**Flat pedal for town and electric bicycles (right side)**

**Who and why**
- Commuters in ordinary shoes want a pedal that grips in the wet and works either way up.
- Bicycle makers fit it as standard; shops sell it as a spare.
- The left pedal differs only in the hand of its crank thread.

**Volume and cost**
- 300,000 right pedals a year.
- Factory cost at most €4.50 each, assembled.

**Fits**
- Crank eye: 9/16 inch × 20, right-hand, 14 mm deep. Nothing may stick out behind it.
- Tightened with a 15 mm pedal spanner, jaws up to 8 mm thick.

**Size and mass**
- Each face at least 90 mm long over the spindle and 85 mm wide at its middle.
- At most 34 mm thick over everything, 125 mm front to back, and 140 mm out from the crank's face.
- At most 330 g.

**Use**
- Carries 1,500 N at the middle of a face without breaking.
- Carries 800 N there at every pedal stroke, for the bicycle's life.
- Turns freely without limit, with under 0.15 mm of end play.
- A shoe landing on the pedal's edge should roll it flat.
- Grips wet soles without cutting them, and sheds mud.
- Lives outdoors in rain, road spray, grit and salt. It need not work under water.
- A bicycle shop can open it, regrease it and take up wear with ordinary tools.

**Standards**
- ISO 4210 for city bicycles.
- Amber reflectors to front and rear, ISO 6742-2.

**Who makes it**
- We are a mid-sized cycle component maker. We have injection moulding, machining, presswork, forging and die casting.
- Regular suppliers cover extrusion, tube work, sintering, cold heading, rubber, heat treatment, anodising, plating, painting, bearings and fasteners.

# The design

## What the foot does to the spindle

The spanner needs a clear gap beside the crank, and the platform starts after that. With 13 mm of gap, the middle of the face is 67 mm from the crank. The spindle is a cantilever, and 1,500 N bends it with 1,500 × 67 = 100 N·m at the crank's face.

The crank thread limits the neck there to 12.6 mm, just under the thread's root. At the neck's first full section, 68 mm from the load, the stress is 1,500 × 68 / 196 mm³ = 520 MPa. That calls for a strong, tough steel.

## An edge that will not balance a shoe

A symmetrical slab can stand on edge with the shoe directly over the axis. I skew the section into a parallelogram, so each face reaches further to one side. With the pedal on edge, the highest line is then about 9 mm off the axis, and the foot's weight tips it over. Each face is about 96 mm wide at the middle, and both together span 112 mm.

The platform is 24 mm thick in the middle and nearly 28 mm near the ends, where the bearings are. The seal's 22 mm recess has about 2 mm of wall around it. In a 24 mm thickness it would have 1 mm.

## Choices weighed

| Choice | Taken | Rejected, and why |
|---|---|---|
| Body | Die-cast aluminium | Machined extrusion: 5 minutes each is 25,000 machine hours a year, too dear. Glass-filled nylon: lighter, but it creeps and loosens pressed-in steel cups |
| Bearings | Loose balls between cups and cones | Cartridges, 12 × 24 × 6 mm: they fit within 34 mm, but wear cannot be taken up. Plain bushes: 800 N × 0.15 × 5.5 mm = 0.7 N·m of drag |
| Grip | Cast studs | Screwed pins: replaceable, but 34 tapped holes and screws per pedal |
| Reflector fixing | Snap pegs | Screws: extra parts and assembly time |

## Two rows of balls in a slim body

Each row has thirteen 3.175 mm balls on a 14.25 mm circle. Fourteen would need 14.27 mm. The rows are 76 mm apart, 43 and 33 mm from the middle, so 1,500 N puts about 650 N on the crank-end row and 850 N on the outer one.

The cups press into 20 mm seats and stand on shoulders, which take the thrust. The entries are 20.3 mm, so a cup slides freely until its last 4 mm.

The crank-end balls run on a track formed on the spindle, which saves a second cone. Below it the shank is 11 mm: 1,500 × 43 / 131 mm³ = 494 MPa. A 9 mm shank would see 900 MPa, above the core's yield of about 650. The shank then tapers with the falling moment to a 7.94 mm threaded tip.

## Setting play down a deep bore

Screwing in the cone takes up both rows at once, and a locknut holds it. The two cannot be gripped together: the nut is 12.7 mm over its corners, which leaves 0.15 mm a side for a socket inside the cone's 13 mm one. So a washer with a tab in a keyway sits between them and keeps the nut from dragging the cone round.

## Keeping grease in and grit out

A rubber lip runs on the spindle at the crank end. At the outer end a plastic cap plugs the bore and snaps into a groove. A notch beside it admits a screwdriver.

## A casting with little metal in it

A ten-sided barrel runs along the spindle. Slanted arms carry four thin rails, and the windows between them shed mud and save mass. Pockets core out the arms. At mid-span the barrel sees 1,500 × 43 × 33 / 76 = 28 N·m, about 26 MPa on 1,090 mm³. Beside the outer cup's rounded corner its wall is 1.7 mm.

Each face has 17 studs, 3.7 mm across and 1.5 mm high, with rounded tips for ordinary soles. Two webs bridge each side opening. They prop the rails, so that no free span is much over 15 mm, and carry the reflector's pegs.

## Reflectors that stay dry inside

Cube-corner prisms need air behind them, so a back plate is welded round each amber lens. The lens snaps into a tray, and the tray into the webs. The body's nose stands 5 mm further out than the tray and takes most knocks.

## Pieces and processes

At this volume every made piece justifies a tool.

| Piece | Material | Process and what it asks |
|---|---|---|
| Body | Aluminium A380 | Pressure die cast, bores machined, painted; draft, even walls |
| Spindle | 16MnCr5 | Cold headed, threads rolled, flats and keyway milled, case-hardened, track ground, black zinc; stepped and tapered shape |
| Cup (2) | 16MnCr5 | Drawn from strip, case-hardened, ground; even wall, rounded corner |
| Cone | 16MnCr5 | Cold formed, tapped, case-hardened, track ground; hexagon from the die |
| Keyed washer | Spring steel | Stamped; rounded tab |
| Locknut | C10C | Cold formed, tapped, zinc plated |
| Seal | Nitrile rubber | Compression moulded; parting clear of the lip |
| Dust cap, reflector housings (2) | Polypropylene | Injection moulded; slides for the snaps |
| Lenses, lens backs (2 each) | Acrylic | Injection moulded, welded ultrasonically |
| Balls (26) | Bearing steel | Bought, standard size |

## Order of assembly

1. Press both cups into the painted body.
2. Grease the crank-end cup, lay in 13 balls and press in the seal.
3. Pass the spindle through from the crank end.
4. Turn the pedal over, then grease and fill the outer cup.
5. Screw on the cone until it touches, add the washer and tighten the locknut.
6. Check for play and snap in the cap.
7. Weld the lenses to their backs, snap them into their housings, and snap those into the body.

## Check against the brief

| Target | Verdict |
|---|---|
| Face 90 × 85 mm | Met: 105 mm over the spindle, 96 mm at the middle |
| 34 thick, 125 front to back, 140 out | Met: 30.2, 112 and 124 mm |
| 330 g | Not shown: 326 g by estimate leaves only 4 g for paint, grease and the estimate's own error. The shouldered cup seats cost a few grams, and I keep them. A barrel 1 mm thicker on each side would add 2 × 17 × 75 mm³ of aluminium, or about 7 g, and miss by 3 g. The first pedals must be weighed; if they are over, the arms' pockets must go deeper |
| 1,500 N | Shank holds: 494 MPa against about 650. Barrel holds at mid-span: 26 MPa against about 160 for A380. Neck: 520 MPa before the tension from tightening, which has to be added. Ball tracks and whole pedal to be tested |
| 800 N for life | To be tested. Neck: 277 MPa × 1.8 for the notch = 500, against an estimated limit of 750 |
| Free turning, end play | Free turning met: no stops. End play is 0.09 mm as sized, but the cone sets it, and 0.15 mm is only 55° of its turn. Its shift as the locknut tightens must be measured and allowed for |
| Crank and spanner | Met: 13.5 mm enters the eye; flats 14.9 mm across, 9.5 mm long |
| Rolls flat | Geometry favours it; to be tested with shoes |
| Grip, mud | To be tested. Worn studs cannot be replaced |
| Weather | To be tested. The cap is not watertight, and the seal's lip leans inward for assembly, which suits grease better than water jets. If water gets past, the seal needs a second lip, leaning outward, or the cap a rubber ring, wherever it enters |
| Service | Ordinary tools fit: screwdriver, 11 and 13 mm sockets. The washer's tab is to be tested at the nut's torque |
| ISO 4210, ISO 6742-2 | To be tested; the prisms are coarse |
| €4.50 | Not costed. Casting, cast studs, loose balls and snaps serve it |

Other weak spots:
- The barrel's thick places may be porous.
- The cup seats are bored in two set-ups, so their alignment needs watching.
- Only grease holds the loose balls during assembly.
- The snap forces are still to be calculated, before the moulds are cut, and need checking on first mouldings.

design.py (build123d, millimetres) builds the pieces and their assembly, and ends with product, the parts list, where each made piece names the folder of its shop programs. Its other words: bodies: what moves as one, the first standing still; joins: how the copies of a body hold; joints: a tree, each at 0 in the pose drawn; order: each copy with the way it comes from, and how far; show: about six seconds of the product at work; stands: false if it is held, hung or bolted down; mounted: what a wall, door or bench holds; part_of: the larger machine; carries: the load of its use; yearly: how many are made in a year; spec: the ratings, loads, sizes and flows of such a product.

FILE: design.py
"""Bicycle platform pedal, right side: a die-cast body on cup-and-cone bearings, with two snap-in reflectors."""
from math import radians, sqrt, tan

from build123d import *


# Body. The origin is the middle of the platform, and z runs along the spindle toward the crank.
# Sizes are those of the +x side, whose wide rail is in front (-y) and whose narrow rail is behind.
BOSS_Z, END_Z = 54, -55.5
BOSS_D, BOSS_FOOT_Z = 27.8, 45
ROOF_Z, ROOF_ANGLE = 49.7, 14.5                 # arms at the crank end
END_X, END_ANGLE = 16, 28                       # arms at the outer end
BEVEL_X, BEVEL_Y = (8.5, 28), (11, 13.3)        # facets at the corners of the outer end
HOLLOW_Y, CREST_Y, TIP_Y = 12, 14, 13           # half the thickness
CREST_Z, CREST_R = 35, 40
SIDE_X, SIDE_Y, SIDE_R = 56.4, -8.5, 280        # the outermost edge and its sweep
SIDE_ANGLE, LAND_ANGLE = 38.5, 8
EDGE_R, RIM_R = 0.8, 0.5
DRAFT, POCKET_DRAFT = 3, 4
BARREL = [(9.1, 0), (8.8, 5.5), (4, 11.9)]      # a quarter of its section
SPINE, FLARE_Z, FLARE = 4.6, -28.5, 12
WINDOW_TOP, WINDOW_TOP_ANGLE = 38.7, 8.5
WINDOW_BOTTOM, WINDOW_BOTTOM_ANGLE = -42.5, 11.5
WINDOW_R, WINDOW_HEAD_R = 1.5, 3
WIDE_RAIL, NARROW_RAIL = (45.5, 44.3), (34, 31)     # inner edge, at the middle and at the ends
OPENING_X, OPENING_Y, OPENING_Z, OPENING_R = 27, 9.3, 33.2, 2
WEB_X, WEB_T, WEB_H, WEB_FOOT = 44.6, 3.5, 12.5, 2
PEG_Z, PEG_HOLE = 14, 5
POCKET, POCKET_R = [(15.6, -8), (43, -8), (34, 8), (15.6, 8)], 10
POCKET_FLOORS = ((38, 35.3), (-41, -35.7))      # at the inner and the outer end
STUD_D, STUD_H, STUD_DRAFT = 3.7, 1.5, 10
RAIL_STUDS = [(51, 8.5), (50.7, 25.5), (-36.7, 8.5), (-35.1, 25.5)]
END_STUDS = [(0, 44.5), (10.5, 43.5), (0, -51), (10.5, -49)]
SPINE_STUD_PITCH = 24.5
SEAT_D, SEAT_R = 20, 3                          # for the cups
INNER_SEAT_Z, OUTER_SEAT_Z = 40, -30
ENTRY_D, MOUTH_CHAMFER = 20.3, 0.3              # a cup slides freely as far as its seat
BORE_D, BORE_DRAFT = 13, 1.5
RECESS_D, RECESS_H = 22, 4.5                    # for the seal
GROOVE_D, GROOVE_W, GROOVE_LIP = 21.5, 2, 10    # for the cap's bead
PRY_W, PRY_H = 5, 1.2                           # notch beside the cap for a 0.8 x 4 screwdriver, ISO 2380

# Bearings. The track radii are only a little over the balls', which spreads the contact
BALL_D, BALLS, BALL_PLAY = 3.175, 13, 0.03
CUP_T, CUP_H, CUP_BORE, CUP_R, CUP_HOLE, CUP_TIGHT = 1.4, 7, 17.5, 1.7, 12.5, 0.06
TRACK_R, LAND_D = 1.72, 16

# Spindle, about the same origin as the body
CRANK_D, CRANK_PITCH = 14.29, 1.27
TOP_Z, THREAD_L, CHAMFER = 80.5, 9.5, 0.6
RELIEF_D, RELIEF_R = 12.6, 1                    # just under that thread's root
COLLAR_D, COLLAR_Z, COLLAR_L, COLLAR_R = 19, 67, 13.5, 0.4
FLATS, FLAT_L, RUNOUT_ANGLE = 14.9, 9.5, 30     # for a 15 mm spanner
SPINDLE_TURN = 12
SHANK_D, TAPER_Z = 11, 35
TIP_D, TIP_PITCH = 7.94, 0.98                   # cycle thread 5/16 inch x 26
TIP_Z, TIP_L = -49, 20
KEY_W, KEY_DEPTH, KEY_L = 2, 1.3, 12

# Cone, keyed washer, locknut and seal
CONE_NOSE, CONE_FLANGE, CONE_AF, CONE_HEX = 1.3, 2.5, 13, 3.5
WASHER_D, WASHER_T, WASHER_HOLE, TAB_W, TAB_REACH, TAB_R = 13, 1, 8.2, 1.8, 1.2, 0.5
NUT_AF, NUT_H = 11, 6.5
SEAL_D, SEAL_H, SEAL_T = 22.6, 3.5, 2           # its rim, as moulded
LIP_D, LIP_Z, LIP_T, LIP_ROOT = 15.2, 1, 0.8, 1.3

# Dust cap
CAP_D, CAP_T = 22, 1.3
SKIRT_D, SKIRT_H, SKIRT_T, SKIRT_DRAFT = 20.25, 12.5, 1, 0.5
FINGERS, SLIT_W, SLIT_Z = 6, 1.5, 3
BEAD_D, BEAD_LAND, BEAD_BACK = 20.9, 0.3, 40

# Reflector. The origin is the middle of the face that lies on the webs, and z points outward.
TRAY_L, TRAY_W, TRAY_H, TRAY_R, TRAY_T = 59, 18.2, 5.4, 4, 1.2
SEAM_H, SEAM_STEP = 2.3, 0.1                    # the parting line round its wall
PAD_L, PAD_W, PAD_H = 47, 13, 1
RIB_L, RIB_W, RIB_H = 13, 1, 0.5
DRAIN_D, DRAIN_X = 3, 21.5
SLOT_L, SLOT_W = 4, 10
LUG_W, LUG_REACH, LUG_H = 5, 1.2, 1.6
LUG_CATCH, LUG_RAMP = 0.6, 20
PEG_HEAD, PEG_TIP, PEG_NOSE, PEG_SLIT = 5.9, 4, 3.2, 1.9
PEG_L, PEG_FLARE = WEB_T + 0.6, 1.5             # each barb opens behind the thickest painted web
PEG_ROOM = 8                                    # a gap in the pad lets the legs bend from the floor
LENS_RIM, LENS_MARGIN, KEY_REACH = 1.1, 3.7, 2.4
LENS_H, LENS_T, BACK_T = 4, 1.7, 1
NIB_R, NIB_PITCH = 0.8, 30                      # on the back plate's long edges
RIDGE_W, RIDGE_H, RIDGE_ANGLE = 0.5, 0.35, 60   # energy director for the ultrasonic weld
PRISM, PRISM_ROWS, PRISM_COLUMNS = 2.8, 5, 16
PLAY, MOULD_DRAFT = 0.2, 1
PRELOAD = 0.15                                  # snaps are drawn unbent, this far into what they press on

# Each row of balls lies on the line between the centres of its two track radii.
CUP_CENTRE, TRACK_CENTRE = CUP_BORE / 2 - CUP_R, SHANK_D / 2 + TRACK_R
SPAN = CUP_R + TRACK_R - BALL_D - BALL_PLAY
DROP = sqrt(SPAN**2 - (TRACK_CENTRE - CUP_CENTRE) ** 2)
SHARE = (CUP_R - (BALL_D + BALL_PLAY) / 2) / SPAN
BALL_CIRCLE = CUP_CENTRE + SHARE * (TRACK_CENTRE - CUP_CENTRE)
BALL_RISE = CUP_T + CUP_R - SHARE * DROP
SHOULDER_RISE = CUP_T + CUP_R - DROP + TRACK_R
SHOULDER_Z, CONE_Z = INNER_SEAT_Z + SHOULDER_RISE, OUTER_SEAT_Z - SHOULDER_RISE
WASHER_Z = CONE_Z - CONE_FLANGE - CONE_HEX - WASHER_T
SEAL_Z = BOSS_Z - RECESS_H
LEAD_IN = sqrt(SEAT_R**2 - (SEAT_R - (ENTRY_D - SEAT_D) / 2) ** 2)      # a radius eases each entry into its seat
WAIST_Z = (INNER_SEAT_Z + OUTER_SEAT_Z) / 2
FLOOR_Z, RIM_Z = PAD_H + TRAY_T, PAD_H + TRAY_H
WELL_L, WELL_W, WELL_R = TRAY_L - 2 * TRAY_T, TRAY_W - 2 * TRAY_T, TRAY_R - TRAY_T
LENS_L, LENS_W = WELL_L - 2 * PLAY, WELL_W - 2 * PLAY
CHANNEL_W = LUG_W + 4 * PLAY
LIFT = CAP_T - END_Z
SIDES = (Rot(0, 0, 0), Rot(0, 0, 180))          # the body looks the same after half a turn
REACH = 70                                      # beyond the body in every direction


def slope(angle):
    return tan(radians(angle))


def face_y(z):
    """Half the body's thickness at z."""
    if abs(z) > CREST_Z:
        return CREST_Y - (CREST_Y - TIP_Y) * (abs(z) - CREST_Z) / (-END_Z - CREST_Z)
    return HOLLOW_Y + (CREST_Y - HOLLOW_Y) * (z / CREST_Z) ** 2


def roof_z(x):
    return ROOF_Z - x * slope(ROOF_ANGLE)


def end_z(x):
    return END_Z + (x - END_X) * slope(END_ANGLE)


def lug_z(x):
    """The underside of a reflector housing's lug."""
    return RIM_Z - LUG_H + (WELL_L / 2 - x) * slope(LUG_RAMP)


def corners(part):
    """The edges at which two faces meet at a clear angle."""
    normals = {}
    for face in part.faces():
        for edge in face.edges():
            normals.setdefault(edge, []).append(face.normal_at(edge @ 0.5))
    return [edge for edge, n in normals.items() if n[0].get_angle(n[-1]) > 22]


def tread():
    """The slab between the two hollow faces."""
    with BuildPart() as slab:
        with BuildSketch(Plane.YZ) as section:
            with BuildLine():
                hollow = ThreePointArc((CREST_Y, -CREST_Z), (HOLLOW_Y, 0), (CREST_Y, CREST_Z))
                Polyline(hollow @ 1, (face_y(REACH), REACH), (0, REACH), (0, -REACH), (face_y(REACH), -REACH), hollow @ 0)
            make_face()
            fillet(section.vertices().group_by(Axis.X)[-1], CREST_R)
            mirror(about=Plane.YZ)
        extrude(amount=REACH, both=True)
    return slab.part


def platform():
    """The solid platform, before it is cored out."""
    x, y = SIDE_X + 5, CREST_Y + 1
    with BuildPart() as flank:
        with BuildSketch():
            Polygon((SIDE_X, SIDE_Y), (SIDE_X - (y + SIDE_Y) * slope(LAND_ANGLE), -y), (REACH, -y), (REACH, y),
                    (SIDE_X - (y - SIDE_Y) * slope(SIDE_ANGLE), y), align=None)
        revolve(axis=Axis((SIDE_X - SIDE_R, 0, 0), (0, 1, 0)), revolution_arc=15)
        mirror(about=Plane.XY)
    a = Vector(BEVEL_X[0], TIP_Y, END_Z)
    inward = (Vector(END_X, BEVEL_Y[0], END_Z) - a).cross(Vector(BEVEL_X[1], BEVEL_Y[1], end_z(BEVEL_X[1])) - a)
    with BuildPart() as solid:
        with BuildSketch(Plane.XZ):
            Polygon((0, END_Z), (END_X, END_Z), (x, end_z(x)), (x, roof_z(x)), (0, ROOF_Z), align=None)
            mirror(about=Plane.YZ)
        extrude(amount=y, both=True)
        add(tread(), mode=Mode.INTERSECT)
        add([side * flank.part for side in SIDES], mode=Mode.SUBTRACT)
        for i, j in ((1, 1), (1, -1), (-1, 1), (-1, -1)):
            split(bisect_by=Plane((i * a.X, j * a.Y, a.Z), z_dir=(i * inward.X, j * inward.Y, inward.Z)))
        fillet(corners(solid.part), EDGE_R)
    return solid.part


def opening():
    """The long opening between the two rails of a side."""
    with BuildPart() as room:
        for x in (OPENING_X, REACH):
            grow = (x - WEB_X) * slope(DRAFT)
            with BuildSketch(Plane.YZ.offset(x)):
                RectangleRounded(2 * (OPENING_Y + grow), 2 * (OPENING_Z + grow), OPENING_R)
        loft()
    return room.part


def barrel():
    """The ten-sided housing of the spindle, flared at the outer end."""
    with BuildPart() as solid:
        for z, wider in ((WINDOW_TOP, 0), (FLARE_Z, 0), (FLARE_Z - FLARE, FLARE)):
            half = [(x + wider, -y) for x, y in BARREL[:0:-1]] + [(x + wider, y) for x, y in BARREL]
            with BuildSketch(Plane.XY.offset(z)) as section:
                Polygon(*half, *[(-x, -y) for x, y in half], align=None)
                rows = section.vertices().group_by(Axis.Y)
                fillet(rows[1] + rows[3], WINDOW_R)
        loft(ruled=True)
    return solid.part


def window(rail, face, depth):
    """A window from the spine out to a rail, sunk from the front (face -1) or from the back (1)."""
    top = lambda x: (x, WINDOW_TOP - x * slope(WINDOW_TOP_ANGLE))
    bottom = lambda x: (x, WINDOW_BOTTOM + x * slope(WINDOW_BOTTOM_ANGLE))
    foot = (SPINE + FLARE_Z - WINDOW_BOTTOM) / (1 + slope(WINDOW_BOTTOM_ANGLE))
    with BuildPart() as room:
        with BuildSketch(Plane.XZ.offset(-face * CREST_Y)) as outline:
            with BuildLine():
                edge = ThreePointArc(bottom(rail[1]), (rail[0], 0), top(rail[1]))
                Polyline(edge @ 1, top(SPINE), (SPINE, FLARE_Z), bottom(foot), edge @ 0)
            make_face()
            fillet(outline.vertices().sort_by(Axis.Y)[:-1], WINDOW_R)
            fillet(outline.vertices().sort_by(Axis.Y)[-1], WINDOW_HEAD_R)
        extrude(amount=depth, dir=(0, -face, 0))
        draft(room.faces().filter_by(Plane.XZ, reverse=True), Plane((0, face * CREST_Y, 0), z_dir=(0, -face, 0)), DRAFT)
        add(barrel(), mode=Mode.SUBTRACT)
    return room.part


def windows():
    """The wide window reaches in under the narrow rail; the narrow one meets it from behind."""
    return window(WIDE_RAIL, -1, CREST_Y + OPENING_Y - OPENING_R), window(NARROW_RAIL, 1, CREST_Y + 1)


def web():
    """A bridge from rail to rail, with the hole for a reflector's peg."""
    inner, y, foot, half = WEB_X - WEB_T, OPENING_Y, WEB_FOOT, WEB_H / 2
    lean, sink = y * slope(DRAFT), 0.5      # its draft, and how far its ends lie in the rails
    rail = WIDE_RAIL[0] + sink
    with BuildPart() as bridge:
        with BuildSketch() as section:
            Polygon((inner - lean, y + sink), (inner - lean - foot - sink, y + sink), (inner - lean, y - foot), (inner + lean, -y - 1),
                    (rail, 0.2 - HOLLOW_Y), (rail, -y - 0.2), (WEB_X, 1 - y), (WEB_X, y - 2 * foot), align=None)
            fillet(section.vertices().filter_by(lambda v: v.X < rail - sink and v.Y < y), foot)
        extrude(amount=WEB_H, both=True)
        with BuildSketch(Plane.YZ) as side:
            Polygon((-CREST_Y, 0), (y + 1, 0), (y + 1, half + foot + 1), (y - foot, half + lean), (-CREST_Y, half - lean), align=None)
            fillet(side.vertices().sort_by(Axis.X)[2], foot)
            mirror(about=Plane.XZ)
        extrude(amount=REACH, mode=Mode.INTERSECT)
        fillet(bridge.edges().filter_by(lambda e: e.length > y and abs(e.center().Z) > half / 2), EDGE_R)
        with BuildSketch(Plane.YZ.offset(inner - lean)):
            Circle(PEG_HOLE / 2)
        extrude(amount=WEB_T + 1, taper=-DRAFT, mode=Mode.SUBTRACT)
    return bridge.part


def pocket(floor):
    """The recess in an arm, open toward that end of the pedal. Its floor follows the window."""
    (inner, _), (outer, _) = POCKET[:2]
    with BuildPart() as room:
        with BuildSketch(Plane.XY.offset(floor[1])) as outline:
            Polygon(*POCKET, align=None)
            fillet(outline.vertices().sort_by(Axis.X)[2], POCKET_R)
            fillet(outline.vertices().sort_by(Axis.X)[:2] + outline.vertices().sort_by(Axis.X)[-1:], 1)
        extrude(amount=REACH - abs(floor[1]), dir=(0, 0, floor[1]), taper=-POCKET_DRAFT)
        split(bisect_by=Plane((inner, 0, floor[0]), z_dir=Vector(floor[0] - floor[1], 0, outer - inner) * floor[0]))
        fillet(room.faces().sort_by(lambda face: abs(face.center().Z))[0].edges(), EDGE_R)
    return room.part


def notch():
    """A screwdriver's way under the dust cap's flange, from the pocket on the +x side."""
    with BuildPart() as room:
        with BuildSketch(Plane.XY.offset(END_Z + PRY_H)):
            Rectangle(END_X, PRY_W, align=(Align.MIN, Align.CENTER))
        extrude(amount=-PRY_H, taper=-STUD_DRAFT)
        fillet(room.edges().group_by(Axis.Z)[-1].filter_by(Axis.X), RIM_R)
    return room.part


def body_outside():
    """The body without its bore."""
    with BuildPart() as boss:
        with BuildSketch(Plane.XY.offset(BOSS_FOOT_Z)):
            Circle(BOSS_D / 2)
        extrude(amount=BOSS_Z - BOSS_FOOT_Z, taper=DRAFT)
        fillet(boss.edges().sort_by(Axis.Z)[-1], EDGE_R)
        add(tread(), mode=Mode.INTERSECT)
    with BuildPart() as stud:
        with BuildSketch(Plane.XY.offset(-RIM_R)):
            Circle(STUD_D / 2 + RIM_R * slope(STUD_DRAFT))
        extrude(amount=STUD_H + RIM_R, taper=STUD_DRAFT)
        fillet(stud.edges().sort_by(Axis.Z)[-1], RIM_R)
    spots = {(x, k * z) for x, z in RAIL_STUDS for k in (1, -1)} | {(k * x, z) for x, z in END_STUDS for k in (1, -1)}
    spots |= {(0, k * SPINE_STUD_PITCH) for k in (-1, 0, 1)}
    with BuildPart() as body:
        add(platform())
        add([side * opening() for side in SIDES], mode=Mode.SUBTRACT)
        fillet(body.edges(Select.NEW), RIM_R)
        for room in windows():
            add([side * room for side in SIDES], mode=Mode.SUBTRACT)
            fillet(body.edges(Select.NEW).filter_by(lambda e: abs(e.center().Y) > HOLLOW_Y - RIM_R), RIM_R)
        add([side * pocket(floor) for side in SIDES for floor in POCKET_FLOORS], mode=Mode.SUBTRACT)
        fillet(body.edges(Select.NEW), RIM_R)
        add([side * Pos(0, 0, z) * web() for side in SIDES for z in (PEG_Z, -PEG_Z)])
        add(boss.part)
        add(notch(), mode=Mode.SUBTRACT)
        add([side * Location((x, -face_y(z), z), (90, 0, 0)) * stud.part for side in SIDES for x, z in sorted(spots)])
        fillet(body.edges(Select.NEW), RIM_R)
    return body.part


def make_body():
    """A cored bore runs between two machined seats, each behind a wider entry. The seal's recess is at the crank end, the cap's groove at the other."""
    seat, entry, recess, bore = SEAT_D / 2, ENTRY_D / 2, RECESS_D / 2, BORE_D / 2
    waist = bore - (INNER_SEAT_Z - WAIST_Z) * slope(BORE_DRAFT)
    with BuildPart() as body:
        add(body_outside())
        with BuildSketch(Plane.XZ) as room:
            with BuildLine():
                inner = RadiusArc((seat, INNER_SEAT_Z + CUP_H), (entry, INNER_SEAT_Z + CUP_H + LEAD_IN), -SEAT_R)
                outer = RadiusArc((seat, OUTER_SEAT_Z - CUP_H), (entry, OUTER_SEAT_Z - CUP_H - LEAD_IN), SEAT_R)
                Polyline(inner @ 0, (seat, INNER_SEAT_Z), (bore, INNER_SEAT_Z), (waist, WAIST_Z), (bore, OUTER_SEAT_Z), (seat, OUTER_SEAT_Z), outer @ 0)
                Polyline(inner @ 1, (entry, SEAL_Z), (recess, SEAL_Z), (recess, BOSS_Z - MOUTH_CHAMFER), (recess + MOUTH_CHAMFER, BOSS_Z), (0, BOSS_Z),
                         (0, END_Z), (entry + MOUTH_CHAMFER, END_Z), (entry, END_Z + MOUTH_CHAMFER), outer @ 1)
            make_face()
            fillet(room.vertices().filter_by(lambda v: v.X > bore + 1 and OUTER_SEAT_Z - 1 < v.Y < INNER_SEAT_Z + 1), SEAT_R)
            with Locations((0, END_Z + GROOVE_LIP)):
                Rectangle(GROOVE_D / 2, GROOVE_W, align=Align.MIN)
        revolve(mode=Mode.SUBTRACT)
    return body.part


def make_spindle():
    """From the crank end: thread, relief, collar with flats, seal land with a lead-in, ball track, shank and slotted tip. All of it is case-hardened."""
    thread, relief, collar, land, shank, tip = (d / 2 for d in (CRANK_D, RELIEF_D, COLLAR_D, LAND_D, SHANK_D, TIP_D))
    foot, flat_z = COLLAR_Z - COLLAR_L, COLLAR_Z - FLAT_L
    with BuildPart() as spindle:
        with BuildSketch(Plane.XZ) as profile:
            with BuildLine():
                track = RadiusArc((TRACK_CENTRE, SHOULDER_Z), (shank, SHOULDER_Z - TRACK_R), -TRACK_R)
                Polyline(track @ 1, (shank, TAPER_Z), (tip, TIP_Z + TIP_L + 2), (tip, TIP_Z + CHAMFER), (tip - CHAMFER, TIP_Z), (0, TIP_Z),
                         (0, TOP_Z), (thread - CHAMFER, TOP_Z), (thread, TOP_Z - CHAMFER), (thread, TOP_Z - THREAD_L),
                         (relief, TOP_Z - THREAD_L - thread + relief), (relief, COLLAR_Z), (collar, COLLAR_Z), (collar, foot), (land, foot),
                         (land, SHOULDER_Z + 1), (land - 0.5, SHOULDER_Z), track @ 0)
            make_face()
            fillet(profile.vertices().group_by(Axis.X)[-1], COLLAR_R)
            fillet(profile.vertices().filter_by_position(Axis.X, relief - 0.1, relief + 0.1), RELIEF_R)
        revolve()
        with BuildSketch(Plane.YZ):
            Polygon((FLATS / 2, TOP_Z), (FLATS / 2, flat_z), (COLLAR_D, flat_z - (COLLAR_D - FLATS / 2) / slope(RUNOUT_ANGLE)), (COLLAR_D, TOP_Z), align=None)
            mirror(about=Plane.YZ)
        extrude(amount=COLLAR_D, both=True, mode=Mode.SUBTRACT)
        with BuildSketch(Plane.XZ.offset(tip - KEY_DEPTH)):
            with Locations((0, TIP_Z)):
                SlotOverall(2 * KEY_L, KEY_W, rotation=90)
        extrude(amount=tip, mode=Mode.SUBTRACT)
    return spindle.part


def make_cup():
    """The origin lies under its floor, which stands on the shoulder of its seat; the balls run in its inside corner."""
    with BuildPart() as cup:
        Cylinder((SEAT_D + CUP_TIGHT) / 2, CUP_H, align=(Align.CENTER, Align.CENTER, Align.MIN))
        fillet(cup.edges().sort_by(Axis.Z)[0], SEAT_R)
        with BuildSketch(Plane.XZ) as race:
            with Locations((0, CUP_T)):
                Rectangle(CUP_BORE / 2, CUP_H, align=Align.MIN)
            fillet(race.vertices().group_by(Axis.X)[-1].sort_by(Axis.Y)[0], CUP_R)
        revolve(mode=Mode.SUBTRACT)
        Hole(CUP_HOLE / 2)
    return cup.part


def make_ball():
    with BuildPart() as ball:
        Sphere(BALL_D / 2)
    return ball.part


def make_cone():
    """The origin lies in the shoulder of its ball track."""
    with BuildPart() as cone:
        with BuildSketch(Plane.XZ):
            with BuildLine():
                track = RadiusArc((TRACK_CENTRE, 0), (SHANK_D / 2, TRACK_R), TRACK_R)
                Polyline(track @ 1, (SHANK_D / 2, TRACK_R + CONE_NOSE), (0, TRACK_R + CONE_NOSE), (0, -CONE_FLANGE),
                         (LAND_D / 2, -CONE_FLANGE), (LAND_D / 2, 0), track @ 0)
            make_face()
        revolve()
        with BuildSketch(Plane.XY.offset(-CONE_FLANGE)):
            RegularPolygon(CONE_AF / 2, 6, major_radius=False)
        extrude(amount=-CONE_HEX)
        Hole(TIP_D / 2)
    return cone.part


def make_keyed_washer():
    with BuildPart() as washer:
        with BuildSketch() as outline:
            Circle(WASHER_D / 2)
            Circle(WASHER_HOLE / 2, mode=Mode.SUBTRACT)
            with Locations((0, -WASHER_HOLE / 2)):
                RectangleRounded(TAB_W, 2 * TAB_REACH, TAB_R)
        extrude(amount=WASHER_T)
    return washer.part


def make_locknut():
    corner = NUT_AF / sqrt(3)
    bevel = (corner - NUT_AF / 2) * slope(30)
    with BuildPart() as nut:
        with BuildSketch():
            RegularPolygon(NUT_AF / 2, 6, major_radius=False)
        extrude(amount=NUT_H)
        with BuildSketch(Plane.XZ):
            Polygon((0, 0), (NUT_AF / 2, 0), (corner, bevel), (corner, NUT_H - bevel), (NUT_AF / 2, NUT_H), (0, NUT_H), align=None)
        revolve(mode=Mode.INTERSECT)
        Hole(TIP_D / 2)
    return nut.part

def make_seal():
    """Drawn as moulded, standing on the floor of its recess, which squeezes and centres the rim. The lip leans the way that the spindle goes in."""
    rim, heel, lip = SEAL_D / 2, SEAL_D / 2 - SEAL_T, LIP_D / 2
    with BuildPart() as seal:
        with BuildSketch(Plane.XZ):
            Polygon((heel, 0), (rim - 0.5, 0), (rim, 1), (rim, SEAL_H), (heel, SEAL_H),
                    (lip, LIP_Z + LIP_T), (lip, LIP_Z), (heel, SEAL_H - LIP_ROOT), align=None)
        revolve()
    return seal.part


def cap_shell():
    """The dust cap before its skirt is slit. The origin lies in the face that bears on the body, and the root of the skirt plugs the bore."""
    r, bead, lean = SKIRT_D / 2, BEAD_D / 2, SKIRT_H * slope(SKIRT_DRAFT)
    back = lambda radius: (radius, GROOVE_LIP + (radius - ENTRY_D / 2 - PRELOAD) / slope(BEAD_BACK))
    with BuildPart() as cap:
        with BuildSketch(Plane.XZ) as profile:
            Polygon((0, -CAP_T), (CAP_D / 2, -CAP_T), (CAP_D / 2, 0), (r, 0), back(r - lean), back(bead), (bead, back(bead)[1] + BEAD_LAND),
                    (r - 0.3, SKIRT_H), (r - SKIRT_T, SKIRT_H), (r - SKIRT_T - lean, 0), (0, 0), align=None)
            fillet(profile.vertices().group_by(Axis.Y)[0].sort_by(Axis.X)[-1], RIM_R)
            fillet(profile.vertices().filter_by_position(Axis.Y, -PLAY, PLAY).sort_by(Axis.X)[1], RIM_R)
        revolve()
    return cap.part


def make_dust_cap():
    """The sloped back of the fingers' bead rides on the groove's edge: it draws the flange home, and lets go when the cap is prised."""
    with BuildPart() as cap:
        add(cap_shell())
        with BuildSketch(Plane.XY.offset(SLIT_Z)), PolarLocations(SKIRT_D / 2, FINGERS):
            Rectangle(4 * SKIRT_T, SLIT_W)
        extrude(amount=SKIRT_H, taper=-MOULD_DRAFT, mode=Mode.SUBTRACT)
    return cap.part


def make_reflector_housing():
    """A tray with a ramped lug at each end that wedges the lens down, and two split pegs that fill the webs' tapered holes.
    Each leg flares and presses on the hole's edge, which keeps the tray from rattling; its square barb catches behind the web."""
    neck, barb = PEG_HOLE / 2, (PEG_HEAD - PEG_HOLE) / 2
    shank = [(z, 0, neck + (z + WEB_T) * slope(DRAFT)) for z in (PAD_H, PEG_FLARE - PEG_L)] + [(-PEG_L, PRELOAD, neck)]
    head = [(-PEG_L, barb, neck), (-PEG_L - PEG_NOSE, barb, PEG_TIP / 2 - barb)]
    with BuildPart() as peg:
        for sections in (shank, head):
            for z, x, r in sections:
                with BuildSketch(Plane.XY.offset(z)), Locations((x, 0)):
                    Circle(r)
            loft(ruled=True)
        split(bisect_by=Plane.YZ.offset(PEG_SLIT / 2))
        mirror(about=Plane.YZ)
    with BuildPart() as tray:
        for step, height in ((0, SEAM_H), (SEAM_STEP, SEAM_H - TRAY_H)):
            with BuildSketch(Plane.XY.offset(RIM_Z - SEAM_H)):
                RectangleRounded(TRAY_L - 2 * step, TRAY_W - 2 * step, TRAY_R - step)
            extrude(amount=height, taper=MOULD_DRAFT)
        fillet(tray.edges().group_by(Axis.Z)[0] + tray.edges().group_by(Axis.Z)[-1], RIM_R)
        with BuildSketch(Plane.XY.offset(FLOOR_Z)):
            RectangleRounded(WELL_L, WELL_W, WELL_R)
        extrude(amount=TRAY_H, taper=-MOULD_DRAFT, mode=Mode.SUBTRACT)
        with BuildSketch(Plane.XY.offset(PAD_H)):
            RectangleRounded(PAD_L, PAD_W, 1)
            with GridLocations(2 * PEG_Z, 0, 2, 1):
                Rectangle(PEG_ROOM, PAD_W, mode=Mode.SUBTRACT)
        extrude(amount=-PAD_H)
        Box(RIB_L, RIB_W, RIB_H, align=(Align.CENTER, Align.CENTER, Align.MAX))
        with BuildSketch():
            with GridLocations(WELL_L - SLOT_L, 0, 2, 1):
                Rectangle(SLOT_L, SLOT_W)
            with GridLocations(2 * DRAIN_X, 0, 2, 1):
                Circle(DRAIN_D / 2)
        extrude(amount=FLOOR_Z, mode=Mode.SUBTRACT)
        with BuildSketch(Plane.XZ):
            wall, nose = WELL_L / 2 + PLAY, WELL_L / 2 - LUG_REACH
            Polygon((wall, RIM_Z), (nose + LUG_CATCH + PLAY, RIM_Z), (nose, lug_z(nose) + 0.3), (nose, lug_z(nose)), (wall, lug_z(wall)), align=None)
            mirror(about=Plane.YZ)
        extrude(amount=LUG_W / 2, both=True)
        with GridLocations(2 * PEG_Z, 0, 2, 1):
            add(peg.part)
    return tray.part


def make_lens():
    """The origin lies on the housing's floor. Cube-corner prisms hang in the room above the back plate."""
    under, row, side = LENS_H - LENS_T, PRISM * sqrt(3) / 2, PRISM - 0.1
    with BuildPart() as prism:
        with BuildSketch(Plane.XY.offset(under)):
            RegularPolygon(side / sqrt(3), 3, rotation=90)
        loft([*prism.pending_faces, Vertex(0, 0, under - side / sqrt(6))])
    with BuildPart() as lens:
        with BuildSketch(Plane.XY.offset(BACK_T)):
            RectangleRounded(LENS_L, LENS_W, WELL_R - PLAY)
        extrude(amount=LENS_H - BACK_T, taper=MOULD_DRAFT)
        with BuildSketch(Plane.XY.offset(BACK_T)):
            RectangleRounded(LENS_L - 2 * LENS_MARGIN, LENS_W - 2 * LENS_RIM, RIM_R)
        extrude(amount=under - BACK_T, taper=MOULD_DRAFT, mode=Mode.SUBTRACT)
        for turn in SIDES:
            with Locations(turn * Pos(-PRISM / 4, -row / 6)), GridLocations(PRISM, row, PRISM_COLUMNS, PRISM_ROWS):
                add(prism.part)
        # at each end: a key for the back plate, a channel for the lug to pass, and the ledge that it catches
        with BuildSketch(), GridLocations(LENS_L - KEY_REACH, 0, 2, 1):
            Rectangle(KEY_REACH, CHANNEL_W - 2 * PLAY)
        extrude(amount=BACK_T)
        ledge = lug_z(WELL_L / 2 - LUG_REACH + LUG_CATCH - PRELOAD) - FLOOR_Z
        for z, reach in ((0, LUG_REACH - LUG_CATCH), (ledge, LUG_REACH + 2 * PLAY)):
            with BuildSketch(Plane.XY.offset(z)), GridLocations(WELL_L, 0, 2, 1):
                Rectangle(2 * reach, CHANNEL_W)
            extrude(amount=LENS_H, mode=Mode.SUBTRACT)
    return lens.part


def make_lens_back():
    """Four nibs press on the housing's long walls. The ridge is drawn as moulded; it meets the middle of the lens's rim and melts into it."""
    with BuildPart() as back:
        with BuildSketch():
            RectangleRounded(LENS_L, LENS_W, WELL_R - PLAY)
            with GridLocations(LENS_L, 0, 2, 1):
                Rectangle(2 * (KEY_REACH + PLAY), CHANNEL_W, mode=Mode.SUBTRACT)
            with GridLocations(NIB_PITCH, WELL_W + PRELOAD - 2 * NIB_R, 2, 2):
                Circle(NIB_R)
        extrude(amount=BACK_T)
        for side, mode in ((1, Mode.ADD), (-1, Mode.SUBTRACT)):
            grow = LENS_RIM + side * RIDGE_W
            with BuildSketch(Plane.XY.offset(BACK_T)):
                RectangleRounded(LENS_L - 2 * LENS_MARGIN + grow, LENS_W - 2 * LENS_RIM + grow, RIM_R + grow / 2)
            extrude(amount=RIDGE_H, taper=side * RIDGE_ANGLE / 2, mode=mode)
    return back.part


if __name__ == "__main__":
    cup, ball, housing, lens, back = make_cup(), make_ball(), make_reflector_housing(), make_lens(), make_lens_back()
    middle = Location((0, 0, LIFT))
    axle = middle * Rot(0, 0, SPINDLE_TURN)
    seats = [middle * Pos(0, 0, INNER_SEAT_Z), middle * Location((0, 0, OUTER_SEAT_Z), (180, 0, 0))]
    webs = [middle * side * Location((WEB_X, 0, 0), (0, 90, 0)) for side in SIDES]
    assembly = Compound(children=[
        axle * make_spindle(),  # Spindle-1
        axle * Pos(0, 0, CONE_Z) * make_cone(),  # Cone-1
        axle * Pos(0, 0, WASHER_Z) * make_keyed_washer(),  # Keyed washer-1
        axle * Pos(0, 0, WASHER_Z - NUT_H) * make_locknut(),  # Locknut-1
        middle * make_body(),  # Body-1
        *[seat * cup for seat in seats],  # Cup
        *[seat * Pos(0, 0, BALL_RISE) * place * ball for seat in seats for place in PolarLocations(BALL_CIRCLE, BALLS)],  # Ball
        middle * Pos(0, 0, SEAL_Z) * make_seal(),  # Seal-1
        middle * Pos(0, 0, END_Z) * make_dust_cap(),  # Dust cap-1
        *[place * housing for place in webs],  # Reflector housing
        *[place * Pos(0, 0, FLOOR_Z) * lens for place in webs],  # Lens
        *[place * Pos(0, 0, FLOOR_Z) * back for place in webs],  # Lens back
    ])

UP, DOWN = [0, 0, 1], [0, 0, -1]
ROWS = [[f"Ball-{row * BALLS + n + 1}" for n in range(BALLS)] for row in (0, 1)]
RIDER = {"newtons": 1500, "way": [0, 1, 0], "at": [0, -HOLLOW_Y, LIFT]}     # static test load, on the middle of a face
REFLECTORS = {1: [1, 0, 0], 2: [-1, 0, 0]}      # the way each one faces


def tip_thread(male, low, high):
    return {"male": male, "d": TIP_D, "pitch": TIP_PITCH, "from": [0, 0, low], "to": [0, 0, high]}


product = {
    "name": "Bicycle platform pedal",
    "yearly": 300000,
    "pieces": {
        "Spindle": {"folder": "spindle", "material": "case-hardening steel 16MnCr5", "finish": "blackened steel",  # zinc with a black passivate
                    "threads": [tip_thread(True, TIP_Z, TIP_Z + TIP_L),
                                {"male": True, "d": CRANK_D, "pitch": CRANK_PITCH, "from": [0, 0, TOP_Z - THREAD_L], "to": [0, 0, TOP_Z]}]},
        "Cone": {"folder": "cone", "material": "case-hardening steel 16MnCr5", "finish": "blackened steel",
                 "threads": [tip_thread(False, -CONE_FLANGE - CONE_HEX, TRACK_R + CONE_NOSE)]},
        "Keyed washer": {"folder": "keyed_washer", "material": "spring steel", "finish": "blackened steel"},
        "Locknut": {"folder": "locknut", "material": "cold-heading steel C10C", "finish": "zinc steel", "threads": [tip_thread(False, 0, NUT_H)]},
        "Body": {"folder": "body", "material": "aluminium A380", "finish": "black paint"},
        "Cup": {"folder": "cup", "material": "case-hardening steel 16MnCr5", "finish": "steel"},
        "Ball": {"bought": f"BALL {BALL_D}"},
        "Seal": {"folder": "seal", "material": "rubber NBR", "finish": "black rubber"},
        "Dust cap": {"folder": "dust_cap", "material": "PP", "finish": "black plastic"},
        "Reflector housing": {"folder": "reflector_housing", "material": "PP", "finish": "black plastic"},
        "Lens": {"folder": "lens", "material": "acrylic", "finish": "#ff9d00 plastic"},  # transparent amber
        "Lens back": {"folder": "lens_back", "material": "acrylic", "finish": "white plastic"},
    },
    "bodies": {
        "spindle": ["Spindle-1", "Cone-1", "Keyed washer-1", "Locknut-1"],
        "platform": ["Body-1", "Cup-1", "Cup-2", *ROWS[0], *ROWS[1], "Seal-1", "Dust cap-1",
                     *[f"{piece}-{n}" for piece in ("Reflector housing", "Lens", "Lens back") for n in REFLECTORS]],
    },
    "joins": [
        ["Cup-1", "Body-1", "press"], ["Cup-2", "Body-1", "press"], ["Seal-1", "Body-1", "press"],
        ["Dust cap-1", "Body-1", "snap"],
        *[[f"Lens back-{n}", f"Lens-{n}", "weld"] for n in REFLECTORS],  # ultrasonic
        *[[f"Lens-{n}", f"Reflector housing-{n}", "snap"] for n in REFLECTORS],
        *[[f"Reflector housing-{n}", "Body-1", "snap"] for n in REFLECTORS],
    ],
    "joints": [{"name": "spin", "type": "hinge", "on": "spindle", "moves": "platform", "at": [0, 0, LIFT], "axis": UP}],
    "order": [
        {"put": ["Body-1"]},
        {"put": ["Cup-1"], "from": UP, "travel": 20},
        {"put": ["Cup-2"], "from": DOWN, "travel": 25},
        *[{"put": [name], "from": UP, "travel": 20} for name in ROWS[0]],
        {"put": ["Seal-1"], "from": UP, "travel": 15},
        {"put": ["Spindle-1"], "from": UP, "travel": 115},
        # The pedal is turned over from here on, and grease holds each row until its cone is in
        *[{"put": [name], "from": DOWN, "travel": 25} for name in ROWS[1]],
        {"put": ["Cone-1"], "from": DOWN, "travel": 25},
        {"put": ["Keyed washer-1"], "from": DOWN, "travel": 20},
        {"put": ["Locknut-1"], "from": DOWN, "travel": 20},
        {"put": ["Dust cap-1"], "from": DOWN, "travel": 15},
        *[step for n, way in REFLECTORS.items() for step in (
            {"group": f"optic {n}", "steps": [{"put": [f"Lens back-{n}"]}, {"put": [f"Lens-{n}"], "from": way, "travel": 10}]},
            {"group": f"reflector {n}", "steps": [{"put": [f"Reflector housing-{n}"]}, {"put": [f"@optic {n}"], "from": way, "travel": 15}]},
            {"put": [f"@reflector {n}"], "from": way, "travel": 25})],
    ],
    "show": [{"move": {"spin": 180}, "seconds": 2}, {"move": {"spin": 720}, "seconds": 4, "steady": True}],
    "carries": [RIDER | {"on": ["Body-1"]}],
    "spec": {"loads": [RIDER | {"on": "Body-1"}], "grams": 330, "mates": [["Spindle-1", "9/16-20"]]},
    "stands": False,
    "mounted": ["Spindle-1"],  # screwed into the crank
    "part_of": "bicycle",
}
